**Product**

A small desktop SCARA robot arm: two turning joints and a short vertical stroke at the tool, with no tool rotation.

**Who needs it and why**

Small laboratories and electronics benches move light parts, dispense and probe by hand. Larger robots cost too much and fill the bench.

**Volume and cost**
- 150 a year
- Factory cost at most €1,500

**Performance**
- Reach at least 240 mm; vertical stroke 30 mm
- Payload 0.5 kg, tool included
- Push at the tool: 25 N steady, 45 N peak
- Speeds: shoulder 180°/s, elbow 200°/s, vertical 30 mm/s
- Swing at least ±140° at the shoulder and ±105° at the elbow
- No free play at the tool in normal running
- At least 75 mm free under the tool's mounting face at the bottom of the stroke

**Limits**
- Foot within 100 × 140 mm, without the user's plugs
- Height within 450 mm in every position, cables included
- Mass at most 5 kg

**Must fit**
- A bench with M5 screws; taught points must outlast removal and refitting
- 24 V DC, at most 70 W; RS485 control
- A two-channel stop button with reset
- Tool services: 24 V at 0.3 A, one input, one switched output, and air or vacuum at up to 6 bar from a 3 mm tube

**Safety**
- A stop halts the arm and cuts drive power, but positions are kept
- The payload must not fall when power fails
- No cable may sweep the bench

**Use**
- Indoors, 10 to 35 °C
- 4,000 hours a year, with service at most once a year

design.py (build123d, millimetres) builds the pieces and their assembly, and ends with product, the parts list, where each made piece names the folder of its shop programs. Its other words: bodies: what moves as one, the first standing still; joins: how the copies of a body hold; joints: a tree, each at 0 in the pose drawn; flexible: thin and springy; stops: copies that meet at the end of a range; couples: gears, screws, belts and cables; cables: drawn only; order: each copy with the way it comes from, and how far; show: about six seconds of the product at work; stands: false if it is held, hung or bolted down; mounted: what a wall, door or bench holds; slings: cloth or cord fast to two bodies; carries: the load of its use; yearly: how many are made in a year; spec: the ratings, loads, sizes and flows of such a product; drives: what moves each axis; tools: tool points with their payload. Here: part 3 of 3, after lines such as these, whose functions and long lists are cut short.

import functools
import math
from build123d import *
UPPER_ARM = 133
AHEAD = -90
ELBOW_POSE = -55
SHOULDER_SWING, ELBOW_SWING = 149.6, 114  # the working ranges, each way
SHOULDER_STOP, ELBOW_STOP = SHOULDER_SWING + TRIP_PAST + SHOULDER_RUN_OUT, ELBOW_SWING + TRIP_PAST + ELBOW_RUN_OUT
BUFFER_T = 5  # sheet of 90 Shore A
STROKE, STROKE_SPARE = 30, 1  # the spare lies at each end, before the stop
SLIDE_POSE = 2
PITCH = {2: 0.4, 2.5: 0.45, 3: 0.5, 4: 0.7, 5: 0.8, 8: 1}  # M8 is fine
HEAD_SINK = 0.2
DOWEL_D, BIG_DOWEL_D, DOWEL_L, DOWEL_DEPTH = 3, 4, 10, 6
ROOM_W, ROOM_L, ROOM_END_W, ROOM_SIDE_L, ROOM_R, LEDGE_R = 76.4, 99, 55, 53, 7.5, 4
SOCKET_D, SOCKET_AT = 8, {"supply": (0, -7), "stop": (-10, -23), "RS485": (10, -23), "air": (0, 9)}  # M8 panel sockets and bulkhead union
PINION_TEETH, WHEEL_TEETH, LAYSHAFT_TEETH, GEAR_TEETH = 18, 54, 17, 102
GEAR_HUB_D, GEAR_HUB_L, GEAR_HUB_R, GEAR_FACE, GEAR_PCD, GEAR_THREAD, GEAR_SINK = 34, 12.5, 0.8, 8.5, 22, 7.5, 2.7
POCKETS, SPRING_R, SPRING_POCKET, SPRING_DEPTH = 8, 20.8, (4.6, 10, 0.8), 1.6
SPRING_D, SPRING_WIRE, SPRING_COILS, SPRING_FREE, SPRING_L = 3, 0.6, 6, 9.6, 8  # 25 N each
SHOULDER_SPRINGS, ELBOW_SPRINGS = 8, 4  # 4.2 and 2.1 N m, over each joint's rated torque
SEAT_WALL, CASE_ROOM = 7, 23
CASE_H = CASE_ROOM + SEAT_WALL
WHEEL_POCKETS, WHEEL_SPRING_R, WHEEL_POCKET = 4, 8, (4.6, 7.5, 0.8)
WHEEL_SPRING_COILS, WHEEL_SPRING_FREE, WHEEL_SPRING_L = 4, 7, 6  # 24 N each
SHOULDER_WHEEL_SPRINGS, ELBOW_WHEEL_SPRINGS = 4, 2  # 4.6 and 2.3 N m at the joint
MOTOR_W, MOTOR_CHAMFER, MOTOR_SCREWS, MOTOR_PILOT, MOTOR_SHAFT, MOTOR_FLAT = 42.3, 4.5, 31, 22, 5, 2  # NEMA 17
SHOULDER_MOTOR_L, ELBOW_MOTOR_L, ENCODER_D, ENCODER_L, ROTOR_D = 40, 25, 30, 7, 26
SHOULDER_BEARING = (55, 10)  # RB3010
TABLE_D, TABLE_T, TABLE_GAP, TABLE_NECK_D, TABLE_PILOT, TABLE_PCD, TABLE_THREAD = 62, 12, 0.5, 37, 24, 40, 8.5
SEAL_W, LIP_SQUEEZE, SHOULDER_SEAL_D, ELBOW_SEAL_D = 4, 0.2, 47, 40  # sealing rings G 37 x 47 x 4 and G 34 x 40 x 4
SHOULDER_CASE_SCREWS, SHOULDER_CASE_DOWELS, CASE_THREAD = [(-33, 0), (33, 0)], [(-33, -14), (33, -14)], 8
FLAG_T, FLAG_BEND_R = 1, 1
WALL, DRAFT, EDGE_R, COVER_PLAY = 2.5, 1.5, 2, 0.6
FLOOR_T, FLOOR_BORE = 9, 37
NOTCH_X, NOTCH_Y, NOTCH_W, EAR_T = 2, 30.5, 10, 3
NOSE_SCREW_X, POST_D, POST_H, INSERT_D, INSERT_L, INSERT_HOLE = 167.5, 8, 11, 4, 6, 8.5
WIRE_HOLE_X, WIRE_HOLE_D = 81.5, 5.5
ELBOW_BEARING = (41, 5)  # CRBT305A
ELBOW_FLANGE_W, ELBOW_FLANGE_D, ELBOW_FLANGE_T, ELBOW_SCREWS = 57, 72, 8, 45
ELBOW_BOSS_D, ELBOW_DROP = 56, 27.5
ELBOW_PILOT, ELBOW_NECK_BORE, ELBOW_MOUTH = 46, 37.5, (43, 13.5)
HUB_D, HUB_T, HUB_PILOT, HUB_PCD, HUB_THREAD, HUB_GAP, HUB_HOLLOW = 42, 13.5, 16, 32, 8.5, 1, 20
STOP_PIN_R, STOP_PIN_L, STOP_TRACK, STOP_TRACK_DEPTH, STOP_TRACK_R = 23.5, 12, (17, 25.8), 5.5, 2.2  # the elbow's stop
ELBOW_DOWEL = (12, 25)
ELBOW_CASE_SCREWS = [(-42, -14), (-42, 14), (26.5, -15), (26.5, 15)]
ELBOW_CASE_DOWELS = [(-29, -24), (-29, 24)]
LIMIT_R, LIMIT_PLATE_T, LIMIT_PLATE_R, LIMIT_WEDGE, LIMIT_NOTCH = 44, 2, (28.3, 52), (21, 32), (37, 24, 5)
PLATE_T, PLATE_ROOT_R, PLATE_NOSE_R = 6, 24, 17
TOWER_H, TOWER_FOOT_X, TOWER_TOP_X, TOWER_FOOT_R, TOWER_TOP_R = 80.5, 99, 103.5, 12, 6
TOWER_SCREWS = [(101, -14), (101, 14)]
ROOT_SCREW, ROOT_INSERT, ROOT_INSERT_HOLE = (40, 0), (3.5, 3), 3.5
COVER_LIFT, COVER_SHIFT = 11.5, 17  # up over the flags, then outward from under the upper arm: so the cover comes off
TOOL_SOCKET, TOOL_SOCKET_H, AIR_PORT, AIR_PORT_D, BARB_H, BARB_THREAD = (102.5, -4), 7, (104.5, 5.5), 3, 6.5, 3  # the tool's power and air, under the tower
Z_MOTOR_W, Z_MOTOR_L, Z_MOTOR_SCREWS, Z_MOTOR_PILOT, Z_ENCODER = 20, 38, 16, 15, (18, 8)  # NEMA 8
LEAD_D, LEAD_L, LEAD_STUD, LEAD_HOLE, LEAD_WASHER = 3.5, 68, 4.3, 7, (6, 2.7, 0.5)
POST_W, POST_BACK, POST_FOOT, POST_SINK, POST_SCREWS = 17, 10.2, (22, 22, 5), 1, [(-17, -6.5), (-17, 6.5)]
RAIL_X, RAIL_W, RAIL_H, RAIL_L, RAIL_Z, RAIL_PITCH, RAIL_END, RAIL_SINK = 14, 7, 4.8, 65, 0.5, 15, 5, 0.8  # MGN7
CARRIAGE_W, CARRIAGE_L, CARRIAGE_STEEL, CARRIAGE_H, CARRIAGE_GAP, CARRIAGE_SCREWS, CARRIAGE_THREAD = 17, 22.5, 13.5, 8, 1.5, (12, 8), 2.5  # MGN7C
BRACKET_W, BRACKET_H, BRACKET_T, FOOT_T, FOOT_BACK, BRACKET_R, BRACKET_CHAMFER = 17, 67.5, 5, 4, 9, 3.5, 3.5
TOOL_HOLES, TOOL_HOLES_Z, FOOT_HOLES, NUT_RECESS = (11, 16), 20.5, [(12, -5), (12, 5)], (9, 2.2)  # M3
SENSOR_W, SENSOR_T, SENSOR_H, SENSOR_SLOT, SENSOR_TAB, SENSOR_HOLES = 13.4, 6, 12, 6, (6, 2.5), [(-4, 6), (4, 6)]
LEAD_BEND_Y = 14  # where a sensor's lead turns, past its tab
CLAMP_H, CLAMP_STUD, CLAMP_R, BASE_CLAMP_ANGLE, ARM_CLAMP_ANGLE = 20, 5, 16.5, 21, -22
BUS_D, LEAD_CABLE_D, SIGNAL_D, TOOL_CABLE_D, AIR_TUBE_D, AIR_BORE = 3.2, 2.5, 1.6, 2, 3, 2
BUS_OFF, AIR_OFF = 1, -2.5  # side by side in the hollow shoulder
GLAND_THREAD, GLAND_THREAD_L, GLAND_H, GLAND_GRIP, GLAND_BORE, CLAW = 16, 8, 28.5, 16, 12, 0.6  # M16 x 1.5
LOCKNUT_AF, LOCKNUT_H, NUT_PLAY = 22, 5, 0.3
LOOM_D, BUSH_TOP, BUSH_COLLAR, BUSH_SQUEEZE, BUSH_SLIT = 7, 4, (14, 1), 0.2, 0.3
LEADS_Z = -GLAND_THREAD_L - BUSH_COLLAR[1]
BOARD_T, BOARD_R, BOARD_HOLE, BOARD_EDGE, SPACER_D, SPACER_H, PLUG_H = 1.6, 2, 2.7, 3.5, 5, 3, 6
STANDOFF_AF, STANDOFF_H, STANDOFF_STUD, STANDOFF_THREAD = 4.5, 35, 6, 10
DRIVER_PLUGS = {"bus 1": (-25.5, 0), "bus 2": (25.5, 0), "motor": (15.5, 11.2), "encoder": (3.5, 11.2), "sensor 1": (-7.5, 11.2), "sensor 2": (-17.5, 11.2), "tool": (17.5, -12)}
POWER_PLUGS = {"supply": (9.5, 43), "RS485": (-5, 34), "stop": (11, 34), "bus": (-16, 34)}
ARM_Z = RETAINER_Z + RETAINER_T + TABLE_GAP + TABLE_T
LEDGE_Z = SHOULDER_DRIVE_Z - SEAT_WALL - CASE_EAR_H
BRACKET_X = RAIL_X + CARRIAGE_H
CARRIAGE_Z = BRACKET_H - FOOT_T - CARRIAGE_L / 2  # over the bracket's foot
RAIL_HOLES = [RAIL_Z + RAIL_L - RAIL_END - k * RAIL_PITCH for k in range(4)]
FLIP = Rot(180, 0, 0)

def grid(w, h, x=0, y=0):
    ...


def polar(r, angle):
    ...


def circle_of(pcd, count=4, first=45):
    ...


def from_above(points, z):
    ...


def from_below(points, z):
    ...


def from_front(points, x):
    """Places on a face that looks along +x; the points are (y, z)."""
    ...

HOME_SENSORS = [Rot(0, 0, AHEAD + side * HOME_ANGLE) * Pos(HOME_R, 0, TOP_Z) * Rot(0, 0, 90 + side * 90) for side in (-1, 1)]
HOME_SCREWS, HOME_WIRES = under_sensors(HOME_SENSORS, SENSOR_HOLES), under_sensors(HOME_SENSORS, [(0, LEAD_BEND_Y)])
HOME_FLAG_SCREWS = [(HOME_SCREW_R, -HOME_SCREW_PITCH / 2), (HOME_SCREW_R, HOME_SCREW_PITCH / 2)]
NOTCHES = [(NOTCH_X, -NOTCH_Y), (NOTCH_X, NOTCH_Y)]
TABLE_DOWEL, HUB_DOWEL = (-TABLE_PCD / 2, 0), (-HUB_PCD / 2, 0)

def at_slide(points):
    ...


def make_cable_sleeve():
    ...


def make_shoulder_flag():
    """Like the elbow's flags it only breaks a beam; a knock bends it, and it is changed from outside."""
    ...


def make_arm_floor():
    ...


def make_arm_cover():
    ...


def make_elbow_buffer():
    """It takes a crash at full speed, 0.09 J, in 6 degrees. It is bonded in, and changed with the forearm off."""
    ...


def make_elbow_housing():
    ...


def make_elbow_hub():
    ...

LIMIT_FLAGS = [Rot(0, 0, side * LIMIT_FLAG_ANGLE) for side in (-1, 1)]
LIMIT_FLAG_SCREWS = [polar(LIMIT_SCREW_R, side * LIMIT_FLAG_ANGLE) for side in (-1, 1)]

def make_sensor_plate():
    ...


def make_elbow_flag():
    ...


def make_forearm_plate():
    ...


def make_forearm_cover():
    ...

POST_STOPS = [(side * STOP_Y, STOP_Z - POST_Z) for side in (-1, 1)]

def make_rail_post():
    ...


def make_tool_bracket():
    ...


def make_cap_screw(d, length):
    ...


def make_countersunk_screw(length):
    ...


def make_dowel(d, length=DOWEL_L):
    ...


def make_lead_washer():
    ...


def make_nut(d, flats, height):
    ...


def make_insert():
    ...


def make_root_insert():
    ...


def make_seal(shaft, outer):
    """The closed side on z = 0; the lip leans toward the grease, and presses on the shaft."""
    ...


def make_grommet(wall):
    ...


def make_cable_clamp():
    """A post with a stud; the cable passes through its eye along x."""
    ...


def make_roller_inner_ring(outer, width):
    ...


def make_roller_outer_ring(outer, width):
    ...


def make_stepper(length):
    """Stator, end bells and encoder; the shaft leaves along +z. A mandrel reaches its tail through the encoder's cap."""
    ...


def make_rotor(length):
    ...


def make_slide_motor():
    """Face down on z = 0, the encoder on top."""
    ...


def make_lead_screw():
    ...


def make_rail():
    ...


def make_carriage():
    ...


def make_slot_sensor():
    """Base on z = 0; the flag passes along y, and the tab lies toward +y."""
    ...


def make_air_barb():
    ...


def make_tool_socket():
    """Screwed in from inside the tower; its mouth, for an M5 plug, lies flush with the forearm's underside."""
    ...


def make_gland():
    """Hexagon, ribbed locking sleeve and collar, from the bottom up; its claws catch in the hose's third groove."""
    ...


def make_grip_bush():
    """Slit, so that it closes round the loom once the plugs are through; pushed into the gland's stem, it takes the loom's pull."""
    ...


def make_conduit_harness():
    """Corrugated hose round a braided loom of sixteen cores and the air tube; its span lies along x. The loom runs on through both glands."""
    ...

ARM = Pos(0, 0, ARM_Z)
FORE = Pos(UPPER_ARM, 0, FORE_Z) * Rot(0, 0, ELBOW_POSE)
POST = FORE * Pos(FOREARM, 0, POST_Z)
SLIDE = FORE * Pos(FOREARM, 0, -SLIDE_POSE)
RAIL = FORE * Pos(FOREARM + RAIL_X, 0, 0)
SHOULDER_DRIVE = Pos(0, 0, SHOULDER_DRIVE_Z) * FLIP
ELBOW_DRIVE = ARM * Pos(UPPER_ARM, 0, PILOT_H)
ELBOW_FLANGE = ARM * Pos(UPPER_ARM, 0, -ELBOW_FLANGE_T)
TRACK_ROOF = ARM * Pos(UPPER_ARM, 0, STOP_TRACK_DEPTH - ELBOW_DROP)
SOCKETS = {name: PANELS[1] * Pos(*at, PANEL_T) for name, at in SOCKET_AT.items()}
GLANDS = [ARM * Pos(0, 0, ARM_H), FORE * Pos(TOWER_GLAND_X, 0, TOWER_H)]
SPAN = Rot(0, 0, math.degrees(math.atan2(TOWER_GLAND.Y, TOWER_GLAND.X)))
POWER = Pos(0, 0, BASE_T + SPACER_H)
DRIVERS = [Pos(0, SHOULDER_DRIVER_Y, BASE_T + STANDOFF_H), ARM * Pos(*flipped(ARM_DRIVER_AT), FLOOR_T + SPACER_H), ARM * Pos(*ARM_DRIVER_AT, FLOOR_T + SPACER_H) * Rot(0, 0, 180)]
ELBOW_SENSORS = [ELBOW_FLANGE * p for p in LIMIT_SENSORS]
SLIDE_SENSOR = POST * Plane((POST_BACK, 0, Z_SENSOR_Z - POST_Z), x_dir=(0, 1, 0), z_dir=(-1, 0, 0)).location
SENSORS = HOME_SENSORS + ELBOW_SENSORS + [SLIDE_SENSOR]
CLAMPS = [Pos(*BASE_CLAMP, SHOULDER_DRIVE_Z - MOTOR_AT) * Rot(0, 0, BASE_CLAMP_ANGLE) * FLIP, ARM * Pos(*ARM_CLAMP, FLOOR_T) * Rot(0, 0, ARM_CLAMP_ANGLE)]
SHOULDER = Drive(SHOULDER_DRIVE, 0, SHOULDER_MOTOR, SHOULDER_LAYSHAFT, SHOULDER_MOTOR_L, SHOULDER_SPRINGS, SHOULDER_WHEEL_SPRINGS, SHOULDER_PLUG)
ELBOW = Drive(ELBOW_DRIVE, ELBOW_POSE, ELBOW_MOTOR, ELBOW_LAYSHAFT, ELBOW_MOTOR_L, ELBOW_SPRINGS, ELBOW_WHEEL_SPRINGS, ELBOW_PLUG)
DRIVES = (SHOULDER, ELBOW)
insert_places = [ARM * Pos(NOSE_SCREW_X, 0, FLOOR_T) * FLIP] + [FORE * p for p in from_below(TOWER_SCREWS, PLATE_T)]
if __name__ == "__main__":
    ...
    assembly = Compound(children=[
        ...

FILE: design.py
        *[ELBOW.case * p * make_cap_screw(3, 35) for p in from_above(ELBOW_CASE_SCREWS, CASE_H)],  # Case screw
        *[SHOULDER.case * p * make_dowel(DOWEL_D) for p in from_above(SHOULDER_CASE_DOWELS, -DOWEL_L / 2)],  # Case dowel
        *[ELBOW.case * p * make_dowel(DOWEL_D) for p in from_above(ELBOW_CASE_DOWELS, -DOWEL_L / 2)],  # Case dowel
        SHOULDER.case * Pos(0, 0, CASE_ROOM) * make_cable_sleeve(),  # Cable sleeve-1
        *[p * make_cable_clamp() for p in CLAMPS],  # Cable clamp
        SHOULDER.motor * make_stepper(SHOULDER_MOTOR_L),  # Shoulder motor-1
        SHOULDER.rotor * make_rotor(SHOULDER_MOTOR_L),  # Shoulder rotor-1
        ELBOW.motor * make_stepper(ELBOW_MOTOR_L),  # Elbow motor-1
        ELBOW.rotor * make_rotor(ELBOW_MOTOR_L),  # Elbow rotor-1
        ARM * make_arm_floor(),  # Arm floor-1
        ARM * Pos(WIRE_HOLE_X, 0, 0) * make_grommet(FLOOR_T),  # Grommet-1
        ARM * Pos(*TABLE_DOWEL, -DOWEL_L / 2) * make_dowel(DOWEL_D),  # Link dowel-1
        FORE * Pos(*HUB_DOWEL, PLATE_T - DOWEL_L / 2) * make_dowel(DOWEL_D),  # Link dowel-2
        ARM * Pos(UPPER_ARM, 0, 0) * Pos(*ELBOW_DOWEL, -DOWEL_L / 2) * make_dowel(DOWEL_D),  # Link dowel-3
        *[ARM * p * make_cap_screw(4, 12) for p in from_above(circle_of(TABLE_PCD), FLOOR_T - 4 - HEAD_SINK)],  # Table screw
        ARM * FLIP * make_shoulder_flag(),  # Shoulder flag-1
        *[ARM * p * make_cap_screw(2.5, 6) for p in from_below(HOME_FLAG_SCREWS, -FLAG_T)],  # Shoulder flag screw
        ARM * make_arm_cover(),  # Arm cover-1
        *[ARM * p * make_cap_screw(3, 10) for p in from_above(NOTCHES, FLOOR_T + EAR_T)],  # Arm cover screw
        ARM * Pos(NOSE_SCREW_X, 0, 0) * FLIP * make_countersunk_screw(16),  # Nose screw-1
        *[p * make_insert() for p in insert_places],  # Insert
        ARM * Pos(UPPER_ARM, 0, 0) * make_elbow_housing(),  # Elbow housing-1
        *[TRACK_ROOF * p * make_elbow_buffer() for p in (Pos(0, 0, -BUFFER_T), FLIP)],  # Elbow buffer
        ELBOW_DRIVE * make_roller_outer_ring(*ELBOW_BEARING),  # Elbow outer ring-1
        ELBOW_DRIVE * make_roller_inner_ring(*ELBOW_BEARING),  # Elbow inner ring-1
        *[ELBOW_FLANGE * Pos(x, y, -LIMIT_PLATE_T * (x < 0)) * FLIP * make_cap_screw(3, 16) for x, y in grid(ELBOW_SCREWS, ELBOW_SCREWS)],  # Elbow screw
        ARM * Pos(UPPER_ARM, 0, ELBOW_MOUTH[1] - ELBOW_DROP) * make_seal(GEAR_HUB_D, ELBOW_SEAL_D),  # Elbow seal-1
        FORE * Pos(0, 0, PLATE_T) * make_elbow_hub(),  # Elbow hub-1
        ELBOW_FLANGE * Pos(0, 0, -LIMIT_PLATE_T) * make_sensor_plate(),  # Sensor plate-1
        *[p * make_slot_sensor() for p in SENSORS],  # Slot sensor
        *[s * p * make_cap_screw(2, 5) for s in SENSORS for p in from_above(SENSOR_HOLES, SENSOR_TAB[1])],  # Sensor screw
        FORE * make_forearm_plate(),  # Forearm plate-1

        FORE * Pos(STOP_PIN_R, 0, 0) * make_dowel(BIG_DOWEL_D, STOP_PIN_L),  # Stop pin-1
        FORE * Pos(*TOOL_SOCKET, PLATE_T) * make_tool_socket(),  # Tool socket-1
        FORE * Pos(*AIR_PORT, PLATE_T) * make_air_barb(),  # Air barb-1
        *[FORE * p * make_cap_screw(3, 10) for p in from_below(circle_of(HUB_PCD), 3 + HEAD_SINK)],  # Hub screw
        FORE * make_forearm_cover(),  # Forearm cover-1
        *[FORE * p * make_countersunk_screw(12) for p in from_below(TOWER_SCREWS, 0)],  # Tower screw
        FORE * Pos(*ROOT_SCREW, PLATE_T) * FLIP * make_root_insert(),  # Root insert-1
        FORE * Pos(*ROOT_SCREW, 2.5 + HEAD_SINK) * FLIP * make_cap_screw(2.5, 6),  # Root screw-1
        *[FORE * turn * Pos(0, 0, PLATE_T - FLAG_T) * make_elbow_flag() for turn in LIMIT_FLAGS],  # Elbow flag
        *[FORE * p * make_cap_screw(2, 5) for p in from_above(LIMIT_FLAG_SCREWS, PLATE_T)],  # Elbow flag screw
        POST * make_rail_post(),  # Rail post-1
        *[POST * p * make_cap_screw(3, 10) for p in from_above(POST_SCREWS, POST_FOOT[2])],  # Post screw
        POST * Pos(0, 0, POST_FOOT[2]) * make_slide_motor(),  # Slide motor-1
        *[FORE * p * make_cap_screw(2, 10) for p in from_below(at_slide(grid(Z_MOTOR_SCREWS, Z_MOTOR_SCREWS)), 2 + HEAD_SINK)],  # Slide motor screw
        SLIDE * Pos(0, 0, LEAD_WASHER[2]) * make_lead_screw(),  # Lead screw-1
        SLIDE * make_lead_washer(),  # Lead screw washer-1
        SLIDE * Pos(0, 0, NUT_RECESS[1] - FOOT_T) * FLIP * make_nut(2.5, 5, 2),  # Lead screw nut-1
        RAIL * Pos(0, 0, RAIL_Z) * make_rail(),  # Rail-1
        *[RAIL * p * make_cap_screw(2, 6) for p in from_front([(0, z) for z in RAIL_HOLES], RAIL_H - 2.3)],  # Rail screw
        *[POST * p * make_cap_screw(2, 3) for p in from_front(POST_STOPS, RAIL_X + RAIL_SINK)],  # Stop screw
        SLIDE * Pos(RAIL_X, 0, CARRIAGE_Z) * make_carriage(),  # Carriage-1
        SLIDE * make_tool_bracket(),  # Tool bracket-1
        *[SLIDE * p * make_cap_screw(2, 5) for p in from_front(grid(*CARRIAGE_SCREWS, 0, CARRIAGE_Z), BRACKET_X + BRACKET_T - 2)],  # Carriage screw
        *[p * make_gland() for p in GLANDS],  # Gland
        *[p * Pos(0, 0, -WALL - LOCKNUT_H) * make_nut(GLAND_THREAD, LOCKNUT_AF, LOCKNUT_H) for p in GLANDS],  # Gland nut
        *[p * make_grip_bush() for p in GLANDS],  # Grip bush
        SPAN * make_conduit_harness(),  # Conduit harness-1
    ])


# The product


def copies(name, first, last):
    return [f"{name}-{k}" for k in range(first, last + 1)]


def one(*names):
    return [f"{name}-1" for name in names]


def point(place, x=0, y=0, z=0):
    return [round(v, 2) for v in (place * Pos(x, y, z)).position]


def way(place, x=0, y=0, z=0):
    return [round(v, 4) for v in (place * Pos(x, y, z)).position - place.position]


def made(folder, material, finish, **more):
    return {"folder": folder, "material": material, "finish": finish, **more}


def female(d, pitch, places, depth):
    return [{"male": False, "d": d, "pitch": pitch, "from": point(p), "to": point(p, z=-depth)} for p in places]


def male(d, pitch, length):
    return [{"male": True, "d": d, "pitch": pitch, "from": [0, 0, 0], "to": [0, 0, -length]}]


ABOVE, BELOW, FRONT, BACK = [0, 0, 1], [0, 0, -1], [0, -1, 0], [0, 1, 0]
TIP, ROOT = way(FORE, 1), way(FORE, -1)


def put(names, side=None, travel=30, **more):
    return {"put": [names] if isinstance(names, str) else names, **({"from": side, "travel": travel} if side else {}), **more}


def group(name, *steps):
    return {"group": name, "steps": list(steps)}


def by_joint(name, shoulder, elbow):
    return {1: copies(name, 1, shoulder), 2: copies(name, shoulder + 1, shoulder + elbow)}


SPRING_COPIES = by_joint("Scissor spring", SHOULDER_SPRINGS, ELBOW_SPRINGS)
WHEEL_SPRING_COPIES = by_joint("Wheel spring", SHOULDER_WHEEL_SPRINGS, ELBOW_WHEEL_SPRINGS)


def gear_steps(k, joint, side, other, screws, *in_case):
    """Joint k's drive goes in piece by piece, all from one side. The motor comes last: it is turned to find the mesh, brought in by the eccentric, and screwed down."""
    lower, upper = ([f"Layshaft outer ring-{n}", f"Layshaft inner ring-{n}"] for n in (2 * k - 1, 2 * k))
    wind = {"at": point(DRIVES[k - 1].gear), "axis": side, "angle": round(math.degrees((SPRING_FREE - SPRING_L) / SPRING_R), 1)}
    wind_wheel = {"at": point(DRIVES[k - 1].wheel), "axis": side, "angle": round(math.degrees((WHEEL_SPRING_FREE - WHEEL_SPRING_L) / WHEEL_SPRING_R), 1)}
    return [put(copies("Case dowel", 2 * k - 1, 2 * k), side, 20), put(f"Gear pin-{k}", side, 20), put(lower, side, 10),
            group(f"{joint} output gear", put(f"Output gear-{k}"), put(SPRING_COPIES[k], other, 15), put(f"Scissor ring-{k}", other, 15, turn=wind),
                  put(f"Keeper pin-{k}", side, 14), put(f"Scissor clip-{k}", in_place="wound")),
            put(f"@{joint} output gear", side, 30), put(copies("Gear screw", 4 * k - 3, 4 * k), side, 25),
            group(f"{joint} layshaft", put(f"First wheel-{k}"), put(WHEEL_SPRING_COPIES[k], other, 8), put(f"Wheel ring-{k}", other, 8, turn=wind_wheel),
                  put(f"Wheel pin-{k}", side, 8), put(f"Layshaft-{k}", other, 15), put(upper, side, 8)),
            put(f"@{joint} layshaft", side, 30),
            *([group(f"{joint} gear case", put(f"{joint} gear case-1"), *in_case)] if in_case else []),
            put(f"@{joint} gear case" if in_case else f"{joint} gear case-1", side, 40), put(screws, side, 50), put(f"Grease plug-{k}", side, 12),
            group(f"{joint} motor", put(one(f"{joint} motor", f"{joint} rotor")), put(f"Motor pinion-{k}", other, 12)),
            put(f"Mesh eccentric-{k}", side, 8), put(f"@{joint} motor", side, 20), put(copies(f"{joint} motor screw", 1, 4), side, 50)]


def gear_set(k):
    """What turns with joint k's output."""
    return [f"{name}-{k}" for name in ("Output gear", "Gear pin", "Scissor ring", "Scissor clip", "Keeper pin")] + SPRING_COPIES[k] + copies("Gear screw", 4 * k - 3, 4 * k)


def layshaft_set(k):
    return [f"{name}-{k}" for name in ("Layshaft", "First wheel", "Wheel ring", "Wheel pin")] + WHEEL_SPRING_COPIES[k] + copies("Layshaft inner ring", 2 * k - 1, 2 * k)


def cable(d, body, *corners, then=None):
    """A cable along a line whose corners are rounded to 3.5 diameters; then = (k, body) changes the body from corner k on."""
    points = [Vector(*c) for c in corners]
    legs = [(b - a).normalized() for a, b in zip(points, points[1:])]
    through = [(0, points[0], legs[0])]
    for k, (before, after) in enumerate(zip(legs, legs[1:]), 1):
        tangent = 3.5 * d * math.tan(math.radians(before.get_angle(after)) / 2)
        through += [(k, points[k] - before * tangent, before), (k, points[k] + after * tangent, after)]
    through.append((len(legs), points[-1], legs[-1]))
    return {"d": d, "finish": "black rubber", "through": [[then[1] if then and k >= then[0] else body, [round(v, 2) for v in p], [round(v, 3) for v in w]] for k, p, w in through]}


def plug(board, name, height):
    """A plug on a board, and the corner of its cable so far over it."""
    return [point(board, *{**DRIVER_PLUGS, **POWER_PLUGS}[name], BOARD_T + PLUG_H + z) for z in (0, height)]


def socket_cable(name, *corners):
    socket = SOCKETS[name]
    return cable(BUS_D, "base", *plug(POWER, name, 6), *corners, point(socket, z=-24.5), point(socket, z=-11))


def sensor_lead(sensor, bend=LEAD_BEND_Y):
    return [point(sensor, 0, y, SENSOR_TAB[1] + 1.1) for y in (bend, SENSOR_T / 2)]


def home_cable(name, k):
    x, y = HOME_WIRES[k]
    inside, (start, over) = math.copysign(ROOM_END_W / 2 - 3, x), plug(DRIVERS[0], name, 14)
    across = [(inside - 7, over[1] + 2, over[2])] if x * over[0] < 0 else []
    return cable(SIGNAL_D, "base", start, over, *across, (inside, y, LEDGE_Z - 14), (inside, y, LEDGE_Z + 2), (x, y, LEDGE_Z + 16), *sensor_lead(HOME_SENSORS[k]))


def limit_cable(name, sensor, side):
    (x, y, _), hole = plug(DRIVERS[1], name, 0)[0], (WIRE_HOLE_X + 0.5, side * 0.9)
    return cable(SIGNAL_D, "arm", *plug(DRIVERS[1], name, 7), (x + 10, hole[1], ARM_Z + 26.6), (*hole, ARM_Z + 26.6), (*hole, ARM_Z - 14), *sensor_lead(sensor))


def loom_end(k, angle):
    """The leads and the air tube lie round the loom's middle, and fan out under the bush."""
    return point(GLANDS[k], *polar(LOOM_D / 2 - 1.2, angle), LEADS_Z)


def conduit_cable(d, name, angle, height, *corners):
    return cable(d, "arm", loom_end(0, angle), *[point(ARM, *c) for c in corners], *reversed(plug(DRIVERS[2], name, height)))


def tower_cable(d, angle, *corners):
    return cable(d, "forearm", loom_end(1, angle), *corners)


def up_to(place, height):
    """A corner over an outlet in the forearm, and the outlet."""
    return [point(FORE, place[0] + x, place[1], PLATE_T + height + z) for x, z in ((2, 10), (0, 0))]


ALU, GEAR_STEEL, STAINLESS = "aluminium 6061-T6", "case-hardening steel 16MnCr5", "stainless steel 304"
GLOSS, ANODISED = "#0c0c0c paint", "#141414 anodised"
STEPPER_EXTRAS = "sealed shaft 5 h6 x 13 +-0.5 with a flat from 10 +-0.2 to its end, through holes for M3, 1000-line 3.3 V through-bore encoder with index"
SHOULDER_STEPPER = f"NEMA 17 two-phase stepper motor 42 x 40, 24 V 1.5 A 0.44 N m, {STEPPER_EXTRAS}"
ELBOW_STEPPER = f"NEMA 17 two-phase stepper motor 42 x 25, 24 V 1 A 0.2 N m, {STEPPER_EXTRAS}"
LINEAR_STEPPER = "NEMA 8 non-captive linear stepper actuator 20 x 38, 24 V 0.8 A 45 N, lead screw 3.5 x 2 x 68, with 3.3 V encoder"
PANEL_SOCKET = {"material": "brass C360", "finish": "nickel", "grams": 6, "threads": male(SOCKET_D, 0.5, 7)}
SEAL = {"material": "rubber NBR", "finish": "black rubber"}
BLACK_SCREW = {"finish": "blackened steel"}
RATIOS = (-GEAR_TEETH / LAYSHAFT_TEETH, -WHEEL_TEETH / PINION_TEETH)

product = {
    "name": "Three-axis desktop SCARA robot",
    "yearly": 150,
    "pieces": {
        "Base flange": made("base_flange", ALU, GLOSS),
        "Pedestal": made("pedestal", "aluminium 6063-T6", GLOSS),
        "Access panel": made("access_panel", "aluminium 5052-H32", GLOSS),
        "Socket panel": made("socket_panel", "aluminium 5052-H32", GLOSS),
        "Top plate": made("top_plate", ALU, "#d8141e anodised"),
        "Shoulder housing": made("shoulder_housing", ALU, ANODISED),
        "Bearing retainer": made("bearing_retainer", ALU, ANODISED),
        "Shoulder table": made("shoulder_table", "steel C45", "blackened steel"),
        "Shoulder buffer": made("shoulder_buffer", "rubber NBR", "black rubber"),
        "Elbow buffer": made("elbow_buffer", "rubber NBR", "black rubber"),
        "Shoulder gear case": made("shoulder_gear_case", ALU, "aluminium"),
        "Elbow gear case": made("elbow_gear_case", ALU, "aluminium"),
        "Output gear": made("output_gear", GEAR_STEEL, "steel"),
        "Scissor ring": made("scissor_ring", GEAR_STEEL, "steel"),
        "Scissor spring": made("scissor_spring", "spring steel", "steel"),
        "Layshaft": made("layshaft", GEAR_STEEL, "steel"),
        "First wheel": made("first_wheel", GEAR_STEEL, "steel"),
        "Wheel ring": made("wheel_ring", GEAR_STEEL, "steel"),
        "Wheel spring": made("wheel_spring", "spring steel", "steel"),
        "Motor pinion": made("motor_pinion", GEAR_STEEL, "steel"),
        "Mesh eccentric": made("mesh_eccentric", ALU, "aluminium"),
        "Cable sleeve": made("cable_sleeve", "acetal (POM)", "white plastic"),
        "Shoulder flag": made("shoulder_flag", STAINLESS, "stainless steel"),
        "Arm floor": made("arm_floor", ALU, ANODISED),
        "Arm cover": made("arm_cover", "PA12", GLOSS),
        "Elbow housing": made("elbow_housing", ALU, ANODISED),
        "Elbow hub": made("elbow_hub", "aluminium 7075-T6", ANODISED),
        "Sensor plate": made("sensor_plate", STAINLESS, "stainless steel"),
        "Elbow flag": made("elbow_flag", STAINLESS, "stainless steel"),
        "Forearm plate": made("forearm_plate", ALU, ANODISED),
        "Forearm cover": made("forearm_cover", "PA12", GLOSS),
        "Rail post": made("rail_post", ALU, ANODISED),
        "Tool bracket": made("tool_bracket", ALU, ANODISED),
        "Driver board": made("driver_board", "FR4", "green plastic"),
        "Power board": made("power_board", "FR4", "green plastic"),
        "Shoulder motor": {"bought": SHOULDER_STEPPER, "material": "steel", "finish": "black paint", "grams": 240},
        "Shoulder rotor": {"bought": SHOULDER_STEPPER, "material": "steel", "finish": "steel", "grams": 70},
        "Elbow motor": {"bought": ELBOW_STEPPER, "material": "steel", "finish": "black paint", "grams": 150},
        "Elbow rotor": {"bought": ELBOW_STEPPER, "material": "steel", "finish": "steel", "grams": 40},
        "Slide motor": {"bought": LINEAR_STEPPER, "material": "steel", "finish": "black paint", "grams": 80, "threads": female(2, 0.4, from_below(grid(Z_MOTOR_SCREWS, Z_MOTOR_SCREWS), 0), 3)},
        "Lead screw": {"bought": LINEAR_STEPPER, "material": STAINLESS, "finish": "stainless steel", "grams": 5, "threads": male(2.5, 0.45, LEAD_STUD)},
        "Shoulder outer ring": {"bought": "crossed roller bearing RB3010, 30 x 55 x 10", "material": "bearing steel 100Cr6", "finish": "steel", "grams": 70},
        "Shoulder inner ring": {"bought": "crossed roller bearing RB3010, 30 x 55 x 10", "material": "bearing steel 100Cr6", "finish": "steel", "grams": 50},
        "Elbow outer ring": {"bought": "crossed roller bearing CRBT305A, 30 x 41 x 5", "material": "bearing steel 100Cr6", "finish": "steel", "grams": 11},
        "Elbow inner ring": {"bought": "crossed roller bearing CRBT305A, 30 x 41 x 5", "material": "bearing steel 100Cr6", "finish": "steel", "grams": 10},
        "Layshaft outer ring": {"bought": "BEARING 695"},
        "Layshaft inner ring": {"bought": "BEARING 695"},
        "Rail": {"bought": "miniature linear guide MGN7C, rail 65", "material": "stainless steel 420", "finish": "blackened steel", "grams": 14},
        "Carriage": {"bought": "miniature linear guide MGN7C, rail 65", "material": "stainless steel 420", "finish": "stainless steel", "grams": 10, "threads": female(2, 0.4, from_front(grid(*CARRIAGE_SCREWS), CARRIAGE_H), CARRIAGE_THREAD)},
        "Slot sensor": {"bought": "slotted photoelectric sensor 24 V 15 mA NPN, 6 mm slot", "material": "PBT-GF30", "finish": "black plastic", "grams": 2},
        "Shoulder seal": {"bought": "shaft sealing ring G 37 x 47 x 4", **SEAL, "grams": 4},
        "Elbow seal": {"bought": "shaft sealing ring G 34 x 40 x 4", **SEAL, "grams": 2},
        # The three sockets differ in their poles, so that no plug fits the wrong one
        "Supply socket": {"bought": "M8 panel socket, male, 4 pins, 30 V 4 A", **PANEL_SOCKET},
        "Stop socket": {"bought": "M8 panel socket, female, 6 poles, 30 V 1.5 A", **PANEL_SOCKET},
        "Data socket": {"bought": "M8 panel socket, female, 3 poles, 30 V 3 A", **PANEL_SOCKET},
        "Socket nut": {"bought": "panel nut M8 x 0.5", "material": "brass C360", "finish": "nickel", "grams": 1, "threads": female(SOCKET_D, 0.5, [Pos(0, 0, 2.5)], 2.5)},
        "Gland": {"bought": "straight conduit gland M16 x 1.5 for 18.5 conduit", "material": "PA6", "finish": "black plastic", "grams": 12, "threads": male(GLAND_THREAD, 1.5, GLAND_THREAD_L)},
        "Gland nut": {"bought": "gland lock nut M16 x 1.5", "material": "PA6", "finish": "black plastic", "grams": 1.5, "threads": female(GLAND_THREAD, 1.5, [Pos(0, 0, LOCKNUT_H)], LOCKNUT_H)},
        "Tool socket": {"bought": "M5 panel socket for rear mounting in M8 x 1, female, 4 poles, 30 V 1 A", **PANEL_SOCKET, "grams": 3, "threads": male(SOCKET_D, PITCH[SOCKET_D], PLATE_T)},
        "Air union": {"bought": "push-in bulkhead union M8 x 0.75 for 3 tube, 10 bar", **PANEL_SOCKET, "threads": male(SOCKET_D, 0.75, 7)},
        "Air union nut": {"bought": "panel nut M8 x 0.75", "material": "brass C360", "finish": "nickel", "grams": 1, "threads": female(SOCKET_D, 0.75, [Pos(0, 0, 2.5)], 2.5)},
        "Air barb": {"bought": "barb fitting M3 with gasket for 3 x 2 tube, 10 bar", **PANEL_SOCKET, "grams": 0.6, "threads": male(AIR_PORT_D, PITCH[AIR_PORT_D], BARB_THREAD)},
        "Grip bush": {"bought": "slit rubber grip bush for a 12 hole and a 7 cable", "material": "rubber", "finish": "black rubber", "grams": 1.3},
        # Hose and loom are two parts. The loom lies loose in the hose, which swivels in its glands; they are drawn as one
        "Conduit harness": {"bought": "corrugated hose 18.5, 440 long, round a loom of 16 cores and a 3 x 2 PU air tube", "material": "PA6", "finish": "black plastic", "grams": 48, "flexible": True},
        "Grommet": {"bought": "rubber grommet for a 5.5 hole, 9 long", "material": "rubber", "finish": "black rubber", "grams": 0.2},
        "Top grommet": {"bought": "rubber grommet for a 5.5 hole, 3 long", "material": "rubber", "finish": "black rubber", "grams": 0.1},
        "Cable clamp": {"bought": "stand-off clamp for a 3.2 cable, 20 high, M3 stud", "material": "PA6", "finish": "white plastic", "grams": 0.6, "threads": male(3, 0.5, CLAMP_STUD)},
        # The clip is two turns of flat wire, wound into its groove; it is drawn as one ring
        "Scissor clip": {"bought": "spiral retaining ring for a 34 shaft, DIN 471 groove", "material": "spring steel", "finish": "steel", "grams": 4, "flexible": True},
        "Gear pin": {"bought": "spring pin ISO 8752 3 x 10", "material": "spring steel", "finish": "blackened steel", "grams": 0.3},
        "Keeper pin": {"bought": "spring pin ISO 8752 2 x 12", "material": "spring steel", "finish": "blackened steel", "grams": 0.2},
        "Wheel pin": {"bought": "spring pin ISO 8752 2 x 6", "material": "spring steel", "finish": "blackened steel", "grams": 0.1},
        "Heat sink": {"bought": "stick-on heat sink 36 x 18 x 15, 20 K/W, black anodised, with insulating thermal tape", "material": "aluminium 6063-T6", "finish": ANODISED, "grams": 11},
        "Board spacer": {"bought": "nylon spacer 2.7 x 5 x 3", "material": "PA6", "finish": "white plastic", "grams": 0.05},
        "Standoff": {"bought": "hexagon standoff M2.5 x 35, male and female", "material": "brass C360", "finish": "nickel", "grams": 5,
                     "threads": male(2.5, 0.45, STANDOFF_STUD) + female(2.5, 0.45, [Pos(0, 0, STANDOFF_H)], STANDOFF_THREAD)},
        "Insert": {"bought": "INSERT M3x6"},
        "Root insert": {"bought": "INSERT M2.5x3"},
        "Stop pin": {"bought": "ISO2338 4x12"},
        "Base dowel": {"bought": "ISO2338 4x10"},
        "Top dowel": {"bought": "ISO2338 4x10"},
        "Case dowel": {"bought": "ISO2338 3x10"},
        "Link dowel": {"bought": "ISO2338 3x10"},
        "Lead screw nut": {"bought": "ISO4032 M2.5"},
        "Lead screw washer": {"bought": "ISO7089 M2.5"},
        "Bench washer": {"bought": "ISO7089 M5", **BLACK_SCREW},
        # Screws in metal, and the lead screw's nut, are set with medium threadlocker, which no join names
        # The bench screws are M5x20 and go into the user's bench; only their part above it is drawn
        **{name: {"bought": size, **BLACK_SCREW} for name, size in {
            "Bench screw": "ISO4762 M5x10", "Base screw": "ISO4762 M4x12", "Panel screw": "ISO7380 M3x6", "Board screw": "ISO4762 M2.5x10", "Top screw": "ISO7380 M4x45",
            "Retainer screw": "ISO10642 M3x8", "Gear screw": "ISO4762 M3x20", "Case screw": "ISO4762 M3x35", "Table screw": "ISO4762 M4x12",
            "Shoulder flag screw": "ISO4762 M2.5x6", "Arm cover screw": "ISO4762 M3x10", "Nose screw": "ISO10642 M3x16", "Elbow screw": "ISO4762 M3x16", "Sensor screw": "ISO4762 M2x5",
            "Hub screw": "ISO4762 M3x10", "Tower screw": "ISO10642 M3x12", "Elbow flag screw": "ISO4762 M2x5", "Post screw": "ISO4762 M3x10", "Slide motor screw": "ISO4762 M2x10",
            "Shoulder motor screw": "ISO4762 M3x45", "Elbow motor screw": "ISO4762 M3x30", "Grease plug": "ISO7380 M4x6", "Root screw": "ISO4762 M2.5x6",
            "Rail screw": "ISO4762 M2x6", "Stop screw": "ISO4762 M2x3", "Carriage screw": "ISO4762 M2x5"}.items()},
    },
    # Each gear room holds 8 g of NLGI 2 lithium EP grease, put in through its plug and topped up there every 5000 hours. The joint's sealing ring, the motor's shaft seal and
    # flange sealant under the case keep it in; at the shoulder the cable sleeve stands above it. Rail and lead screw take the same grease. None of it is drawn
    # A scissor ring or wheel ring stands ahead of its gear by the backlash, 0.2 or 0.4 degrees; it is drawn in line with the gear and moves with it
    "bodies": {
        "base": one("Base flange"),
        "arm": one("Shoulder table", "Shoulder buffer", "Shoulder inner ring", "Link dowel", "Arm floor", "Grommet", "Arm cover", "Nose screw", "Insert", "Shoulder flag", "Elbow housing", "Elbow outer ring",
                   "Elbow gear case", "Elbow motor", "Elbow seal", "Sensor plate", "Gland", "Gland nut", "Grip bush", "Conduit harness")
        + gear_set(1) + copies("Table screw", 1, 4) + copies("Shoulder flag screw", 1, 2) + copies("Arm cover screw", 1, 2) + copies("Elbow screw", 1, 4)
        + copies("Layshaft outer ring", 3, 4) + copies("Elbow motor screw", 1, 4) + copies("Case screw", 3, 6) + copies("Case dowel", 3, 4) + copies("Slot sensor", 3, 4)
        + copies("Sensor screw", 5, 8) + copies("Driver board", 2, 3) + copies("Board spacer", 5, 12) + copies("Board screw", 5, 12)
        + copies("Elbow buffer", 1, 2) + ["Cable clamp-2", "Mesh eccentric-2", "Grease plug-2", "Link dowel-3"],
        "forearm": one("Elbow hub", "Elbow inner ring", "Forearm plate", "Stop pin", "Tool socket", "Air barb", "Forearm cover", "Root insert", "Root screw", "Rail post", "Slide motor", "Rail")
        + gear_set(2) + ["Link dowel-2", "Slot sensor-5", "Gland-2", "Gland nut-2", "Grip bush-2"] + copies("Hub screw", 1, 4) + copies("Tower screw", 1, 2) + copies("Stop screw", 1, 2)
        + copies("Insert", 2, 3) + copies("Elbow flag", 1, 2) + copies("Elbow flag screw", 1, 2) + copies("Post screw", 1, 2) + copies("Slide motor screw", 1, 4) + copies("Rail screw", 1, 4) + copies("Sensor screw", 9, 10),
        "slide": one("Tool bracket", "Carriage", "Lead screw", "Lead screw washer", "Lead screw nut") + copies("Carriage screw", 1, 4),
        "shoulder layshaft": layshaft_set(1),
        "shoulder rotor": one("Shoulder rotor", "Motor pinion"),
        "elbow layshaft": layshaft_set(2),
        "elbow rotor": ["Elbow rotor-1", "Motor pinion-2"],
    },
    "joins": [[a, b, "press"] for a, b in [
        ("Base dowel-1", "Base flange-1"), ("Base dowel-2", "Base flange-1"), ("Top dowel-1", "Shoulder housing-1"), ("Link dowel-1", "Shoulder table-1"), ("Link dowel-2", "Elbow hub-1"),
        ("Case dowel-1", "Shoulder housing-1"), ("Case dowel-2", "Shoulder housing-1"), ("Case dowel-3", "Arm floor-1"), ("Case dowel-4", "Arm floor-1"),
        ("First wheel-1", "Layshaft-1"), ("First wheel-2", "Layshaft-2"), ("Cable sleeve-1", "Shoulder gear case-1"),
        ("Gear pin-1", "Shoulder table-1"), ("Gear pin-2", "Elbow hub-1"), ("Gear pin-1", "Output gear-1"), ("Gear pin-2", "Output gear-2"), ("Keeper pin-1", "Output gear-1"), ("Keeper pin-2", "Output gear-2"),
        ("Wheel pin-1", "First wheel-1"), ("Wheel pin-2", "First wheel-2"), ("Motor pinion-1", "Shoulder rotor-1"), ("Motor pinion-2", "Elbow rotor-1"),
        ("Layshaft inner ring-2", "Layshaft-1"), ("Layshaft inner ring-4", "Layshaft-2"), ("Link dowel-3", "Arm floor-1"), ("Stop pin-1", "Forearm plate-1"),
        ("Shoulder seal-1", "Bearing retainer-1"), ("Elbow seal-1", "Elbow housing-1"), ("Grip bush-1", "Gland-1"), ("Grip bush-2", "Gland-2"),
        # The inserts are melted in with a hot iron
        ("Insert-1", "Arm cover-1"), ("Insert-2", "Forearm cover-1"), ("Insert-3", "Forearm cover-1"), ("Root insert-1", "Forearm cover-1")]]
    + [[a, b, "glue"] for a, b in [
        ("Layshaft inner ring-1", "Layshaft-1"), ("Layshaft inner ring-3", "Layshaft-2"),
        ("Elbow buffer-1", "Elbow housing-1"), ("Elbow buffer-2", "Elbow housing-1"), ("Heat sink-1", "Driver board-1")]]
    + [["Conduit harness-1", gland, "snap"] for gland in copies("Gland", 1, 2)],
    # The hose stands as an arch by its own stiffness, and bends and twists with the elbow; it neither hangs nor stops it
    "slings": [["Conduit harness-1", "arm", "forearm"]],
    # A hinge's range is the controller's. Just beyond it a flag breaks its beam, and the joint brakes to rest over 1 degree short of a rubber buffer, which only a wrong zero or
    # a loss of power reaches. The flag still covers the beam there, so homing always finds it; the encoder's index then refines the zero.
    "joints": [
        {"name": "shoulder", "type": "hinge", "on": "base", "moves": "arm", "at": point(SHOULDER_DRIVE, z=-SHOULDER_BEARING[1] / 2), "axis": ABOVE, "range": [AHEAD - SHOULDER_SWING, AHEAD + SHOULDER_SWING]},
        {"name": "elbow", "type": "hinge", "on": "arm", "moves": "forearm", "at": point(ELBOW_DRIVE, z=-ELBOW_BEARING[1] / 2), "axis": ABOVE, "range": [-ELBOW_POSE - ELBOW_SWING, -ELBOW_POSE + ELBOW_SWING]},
        {"name": "slide", "type": "slide", "on": "forearm", "moves": "slide", "at": point(SLIDE, RAIL_X + RAIL_H / 2, 0, CARRIAGE_Z), "axis": BELOW, "range": [STROKE_SPARE - SLIDE_POSE, STROKE + STROKE_SPARE - SLIDE_POSE]},
        *[{"name": f"{joint} {shaft}", "type": "hinge", "on": on, "moves": f"{joint} {shaft}", "at": list(place.position), "axis": ABOVE}
          for joint, on, drive in (("shoulder", "base", SHOULDER), ("elbow", "arm", ELBOW)) for shaft, place in (("layshaft", drive.wheel), ("rotor", drive.motor))],
    ],
    "stops": [
        *[{"joint": "shoulder", "at": AHEAD + side * SHOULDER_STOP, "between": one("Shoulder buffer", "Bearing retainer")} for side in (-1, 1)],
        *[{"joint": "elbow", "at": -ELBOW_POSE + side * ELBOW_STOP, "between": ["Stop pin-1", f"Elbow buffer-{k}"]} for k, side in ((1, 1), (2, -1))],
        {"joint": "slide", "at": -SLIDE_POSE, "between": one("Tool bracket", "Forearm plate")}, {"joint": "slide", "at": STROKE + 2 * STROKE_SPARE - SLIDE_POSE, "between": one("Carriage", "Stop screw")},
    ],
    "couples": [couple for k, joint in ((1, "shoulder"), (2, "elbow")) for couple in (
        {"follows": f"{joint} layshaft", "drive": joint, "ratio": RATIOS[0], "between": [f"Layshaft-{k}", f"Output gear-{k}"]},
        {"follows": f"{joint} rotor", "drive": f"{joint} layshaft", "ratio": RATIOS[1], "between": [f"Motor pinion-{k}", f"First wheel-{k}"]})],
    # Peak torque is the motor's holding torque through 18:1 at 0.9; the rated one is what is left at full speed.
    "drives": [
        {"joint": "shoulder", "by": one("Shoulder motor", "Shoulder rotor"), "rated": 4, "peak": 7, "speed": 180},
        {"joint": "elbow", "by": one("Elbow motor", "Elbow rotor"), "rated": 2, "peak": 3.2, "speed": 200},
        {"joint": "slide", "by": one("Slide motor", "Lead screw"), "rated": 25, "peak": 45, "speed": 30},
    ],
    # The gripper or dispenser is the user's, and counts toward the payload.
    "tools": [{"on": "Tool bracket-1", "at": point(SLIDE, z=-FOOT_T), "payload_kg": 0.5}],
    "carries": [{"on": one("Tool bracket"), "newtons": 5}],
    "stands": False,
    "mounted": one("Base flange") + copies("Bench screw", 1, 2),
    # 24 V inlet: outside 150 W supply (6.5 A) -> supply socket -> power board: plug-in 3 A fuse behind the socket panel, MOSFET against wrong polarity, surge clamp.
    # Motor rail, 24 V, 2.3 A at full load: inlet -> force-guided relays K1, K2 and K3 in series -> soft start -> bus -> the three stepper bridges, each with 160 uF, and the tool.
    # Logic rail, 24 V, 0.2 A, never switched: inlet -> 0.5 A resetting fuse -> bus -> converters and sensors. Positions and the RS485 link outlast a stop.
    # Stop button: outside, two opening contacts and a reset button -> stop socket, behind a 0.2 A resetting fuse. Either contact, however briefly it opens, raises the bus's stop line
    # and keeps it raised; the drivers brake (0.12 s and 10.8 degrees at the shoulder), and its relay drops 0.2 s later and cuts all three drives and the tool.
    # Reset: pressing it picks the start relay K3, if K1 and K2 have both dropped, and K3 picks those two. The drives start when it is let go, so never with a stuck button.
    # Bus, eight cores of 0.14 mm2: two each for motor rail and ground, then logic rail, stop line and RS485 pair: power board -> driver 1 -> hollow shoulder -> driver 2 -> driver 3.
    # 3.3 V, 0.3 A: a step-down converter on each driver, from the logic rail, for its controller, its transceiver and the encoder.
    # Driver 1, with a heat sink on its underside: shoulder motor (1.5 A a phase), its encoder, two limit sensors.
    # Driver 2: elbow motor (1 A), its encoder, two limit sensors.
    # Driver 3: slide motor (0.8 A), its encoder and home sensor, and the tool, through the conduit's loom (4, 5, 3 and 4 cores). There are no brakes or fans.
    # Tool socket: 24 V, 0.3 A from the motor rail behind a 0.5 A resetting fuse, ground, an output that switches to ground, and an input for an NPN sensor.
    # Air, 6 bar or vacuum, from the user's valve: union in the socket panel -> one 3 x 2 tube through the hollow shoulder and the loom -> barb -> M3 port under the tower.
    # All of it is safety extra-low voltage, so the frame has no protective earth.
    # Between its two clamps the bus is eight loose cores in a braid, which twist with the shoulder, as the air tube does; it is drawn as one cable
    # The leads to the socket panel, the base tray and both covers have 100 of slack, so that each can be held clear and unplugged; they are drawn taut
    "cables": [
        socket_cable("supply", point(SOCKETS["supply"], 0, -20, -24.5)), socket_cable("stop"), socket_cable("RS485"),
        cable(BUS_D, "base", *plug(POWER, "bus", 44), *reversed(plug(DRIVERS[0], "bus 1", 12))),
        cable(LEAD_CABLE_D, "base", *plug(DRIVERS[0], "motor", 12), point(SHOULDER.motor, 11.5, MOTOR_W / 2, 5.5 - SHOULDER_MOTOR_L)),
        cable(LEAD_CABLE_D, "base", *plug(DRIVERS[0], "encoder", 9.4), (-24, -12, 62), *[point(SHOULDER.motor, -ENCODER_D / 2 - x, 0, -SHOULDER_MOTOR_L - ENCODER_L / 2) for x in (13, 0)]),
        home_cable("sensor 1", 1), home_cable("sensor 2", 0),
        cable(BUS_D, "base", plug(DRIVERS[0], "bus 2", 0)[0], *[point(CLAMPS[k], x, 0, CLAMP_H) for k, x in ((0, 13), (0, BUS_OFF - CLAMP_R), (1, BUS_OFF - CLAMP_R), (1, 26))],
              *reversed(plug(DRIVERS[1], "bus 2", 13)), then=(3, "arm")),
        cable(AIR_TUBE_D, "base", *[point(SOCKETS["air"], z=z) for z in (-11, -18)], (AIR_OFF, 0, point(SOCKETS["air"])[2]), point(ARM, AIR_OFF, 0, CLAMP_H), loom_end(0, 228), then=(3, "arm")),
        cable(BUS_D, "arm", *plug(DRIVERS[1], "bus 1", 15.5), *reversed(plug(DRIVERS[2], "bus 2", 15.5))),
        cable(LEAD_CABLE_D, "arm", *plug(DRIVERS[1], "motor", 11.5), point(ARM, 79, -5, 35), *[point(ELBOW.motor, -MOTOR_W / 2 - x, 5, 6 - ELBOW_MOTOR_L) for x in (6.5, 0)]),
        cable(LEAD_CABLE_D, "arm", *plug(DRIVERS[1], "encoder", 15), point(ARM, 80, 0, 35.5), *[point(ELBOW.motor, -ENCODER_D / 2 - x, 0, -ELBOW_MOTOR_L - ENCODER_L / 2) for x in (7, 0)]),
        limit_cable("sensor 1", ELBOW_SENSORS[0], -1), limit_cable("sensor 2", ELBOW_SENSORS[1], 1),
        conduit_cable(LEAD_CABLE_D, "encoder", -10, 10, (8, 2, 26), (35, 0, 30)), conduit_cable(LEAD_CABLE_D, "motor", 57, 10.5, (6, 6.5, 26)),
        conduit_cable(SIGNAL_D, "sensor 1", 111, 10.5, (1, 9, 26), (14, 11, 27)), conduit_cable(TOOL_CABLE_D, "tool", 160, 9, (-5, 7, 26), (8, 22, 27)),
        tower_cable(LEAD_CABLE_D, 300, *[point(POST, -Z_MOTOR_W / 2 - x, -2, POST_FOOT[2] + Z_MOTOR_L - 4) for x in (11, 0)]),
        tower_cable(LEAD_CABLE_D, 70, *[point(POST, -Z_ENCODER[0] / 2 - x, 2, POST_FOOT[2] + Z_MOTOR_L + Z_ENCODER[1] / 2) for x in (12, 0)]),
        tower_cable(SIGNAL_D, 0, point(GLANDS[1], 2.5, 0, LEADS_Z - 6), point(SLIDE_SENSOR, 9.5, 9.2, 14), *sensor_lead(SLIDE_SENSOR, 9.2)),
        tower_cable(TOOL_CABLE_D, 230, *up_to(TOOL_SOCKET, TOOL_SOCKET_H)), tower_cable(AIR_TUBE_D, 155, point(GLANDS[1], -8, 2, LEADS_Z - 12), *up_to(AIR_PORT, BARB_H)),
    ],
    # Leads are threaded before their plug housings go on, and plugged in before the cover over them closes; the steps leave them out
    # So is the conduit's loom: it is drawn through the glands and gripped by their bushes while the covers are off, and the hose snaps in last
    "order": [
        put("Pedestal-1"),
        group("shoulder unit",
              put("Shoulder housing-1"), put("Top dowel-1", ABOVE, 15), put(one("Shoulder outer ring", "Shoulder inner ring"), ABOVE, 15),
              put("Bearing retainer-1", ABOVE, 10), put(copies("Retainer screw", 1, 6), ABOVE, 12), put("Shoulder seal-1", ABOVE, 10), put("Shoulder table-1", ABOVE, 20),
              put("Link dowel-1", ABOVE, 12), put("Shoulder buffer-1", ABOVE, 15),
              *gear_steps(1, "Shoulder", BELOW, ABOVE, copies("Case screw", 1, 2), put("Cable sleeve-1", ABOVE, 35), put("Cable clamp-1", BELOW, 8))),
        put("@shoulder unit", ABOVE, 90),
        group("top plate", put("Top plate-1"), put(copies("Top grommet", 1, 2), ABOVE, 8)),
        put("@top plate", ABOVE, 30),
        put(copies("Top screw", 1, 4), ABOVE, 55),
        put(copies("Slot sensor", 1, 2), ABOVE, 25),
        put(copies("Sensor screw", 1, 4), ABOVE, 25),

        group("elbow bearing", put("Elbow housing-1"), put(copies("Elbow buffer", 1, 2), BELOW, 8), put("Elbow seal-1", BELOW, 22),
              put(one("Elbow outer ring", "Elbow inner ring"), ABOVE, 10), put("Elbow hub-1", BELOW, 35), put("Link dowel-2", BELOW, 12)),
        group("limit sensors", put("Sensor plate-1"), put(copies("Slot sensor", 3, 4), BELOW, 10), put(copies("Sensor screw", 5, 8), BELOW, 15)),
        group("upper arm",
              put("Arm floor-1"), put("Grommet-1", BELOW, 12), put("Link dowel-3", BELOW, 12), put("@elbow bearing", BELOW, 10), put("@limit sensors", BELOW, 35), put(copies("Elbow screw", 1, 4), BELOW, 40),
              *gear_steps(2, "Elbow", ABOVE, BELOW, copies("Case screw", 3, 6)),
              put("Shoulder flag-1", BELOW, 10), put(copies("Shoulder flag screw", 1, 2), BELOW, 20),
              put(copies("Board spacer", 5, 12), ABOVE, 10), put(copies("Driver board", 2, 3), ABOVE, 10), put(copies("Board screw", 5, 12), ABOVE, 15), put("Cable clamp-2", ABOVE, 8)),
        put("@upper arm", ABOVE, 50),
        put(copies("Table screw", 1, 4), ABOVE, 25),
        group("arm cover", put("Arm cover-1"), put("Insert-1", BELOW, 20), put("Gland nut-1", BELOW, 45), put("Gland-1", ABOVE, 15), put("Grip bush-1", BELOW, 45)),
        put("@arm cover", ABOVE, 80),
        put(copies("Arm cover screw", 1, 2), ABOVE, 40),
        put("Nose screw-1", BELOW, 45),
        group("forearm cover", put("Forearm cover-1"), put(copies("Insert", 2, 3), BELOW, 18), put("Root insert-1", BELOW, 12),
              put("Gland nut-2", BELOW, 85), put("Gland-2", ABOVE, 15), put("Grip bush-2", BELOW, 85)),
        group("forearm",
              put("Forearm plate-1"), put("Stop pin-1", ABOVE, 12), put("Tool socket-1", ABOVE, 10), put("Air barb-1", ABOVE, 8),
              put("Rail post-1", ABOVE, 10), put(copies("Post screw", 1, 2), ABOVE, 15),
              put(one("Slide motor", "Lead screw"), ABOVE, 80), put(copies("Slide motor screw", 1, 4), BELOW, 20),
              put("Slot sensor-5", ABOVE, 25), put(copies("Sensor screw", 9, 10), ROOT, 30),
              put(one("Rail", "Carriage"), TIP, 10), put(copies("Rail screw", 3, 4), TIP, 12),
              put(copies("Rail screw", 1, 2), TIP, 12, aside={"Carriage-1": [0, 0, -CARRIAGE_L]}), put(copies("Stop screw", 1, 2), TIP, 10),
              put(copies("Elbow flag", 1, 2), ABOVE, 10), put(copies("Elbow flag screw", 1, 2), ABOVE, 15),
              put("Lead screw washer-1", BELOW, 8), put("Tool bracket-1", BELOW, 70), put(copies("Carriage screw", 1, 4), TIP, 10), put("Lead screw nut-1", BELOW, 8)),
        put("@forearm", BELOW, 30),
        put(copies("Hub screw", 1, 4), BELOW, 20),
        put("@forearm cover", path=[[0, 0, COVER_LIFT], way(FORE, COVER_SHIFT), [0, 0, TOWER_H]]),
        put(copies("Tower screw", 1, 2) + ["Root screw-1"], BELOW, 20),
        put("Conduit harness-1", ABOVE, 45),
        group("shoulder driver", put("Driver board-1"), put("Heat sink-1", BELOW, 10)),
        group("base tray", put("Base flange-1"), put(copies("Base dowel", 1, 2), ABOVE, 15), put(copies("Standoff", 1, 4), ABOVE, 10), put(copies("Board spacer", 1, 4), ABOVE, 10),
              put("Power board-1", ABOVE, 40), put(copies("Board screw", 1, 4), ABOVE, 15), put("@shoulder driver", ABOVE, 25), put(copies("Board screw", 13, 16), ABOVE, 15)),
        put("@base tray", BELOW, 55),
        put(copies("Base screw", 1, 4), BELOW, 20),
        group("socket panel", put("Socket panel-1"), put(one("Supply socket", "Stop socket", "Data socket", "Air union"), BACK, 15), put(copies("Socket nut", 1, 3) + one("Air union nut"), FRONT, 15)),
        put("@socket panel", BACK, 25),
        put(copies("Panel screw", 5, 8), BACK, 15),
        put("Access panel-1", FRONT, 12),
        put(copies("Panel screw", 1, 4), FRONT, 15),
        put(copies("Bench washer", 1, 2), ABOVE, 10),
        put(copies("Bench screw", 1, 2), ABOVE, 15),
    ],
    "show": [
        {"move": {"slide": 27}, "seconds": 1},
        {"move": {"slide": 0}, "seconds": 1},
        {"move": {"shoulder": -140, "elbow": 100}, "seconds": 1.3},
        {"move": {"slide": 27}, "seconds": 1},
        {"move": {"slide": 0}, "seconds": 1},
        {"move": {"shoulder": 0, "elbow": 0}, "seconds": 1.3},
    ],
    "spec": {"grams": 3900, "volts": 24, "watts": 70, "loads": [{"on": "Tool bracket-1", "newtons": 45, "way": ABOVE, "at": point(SLIDE, z=-FOOT_T)}],
             "mates": [["Shoulder gear case-1", "NEMA 17"], ["Elbow gear case-1", "NEMA 17"]]},
}
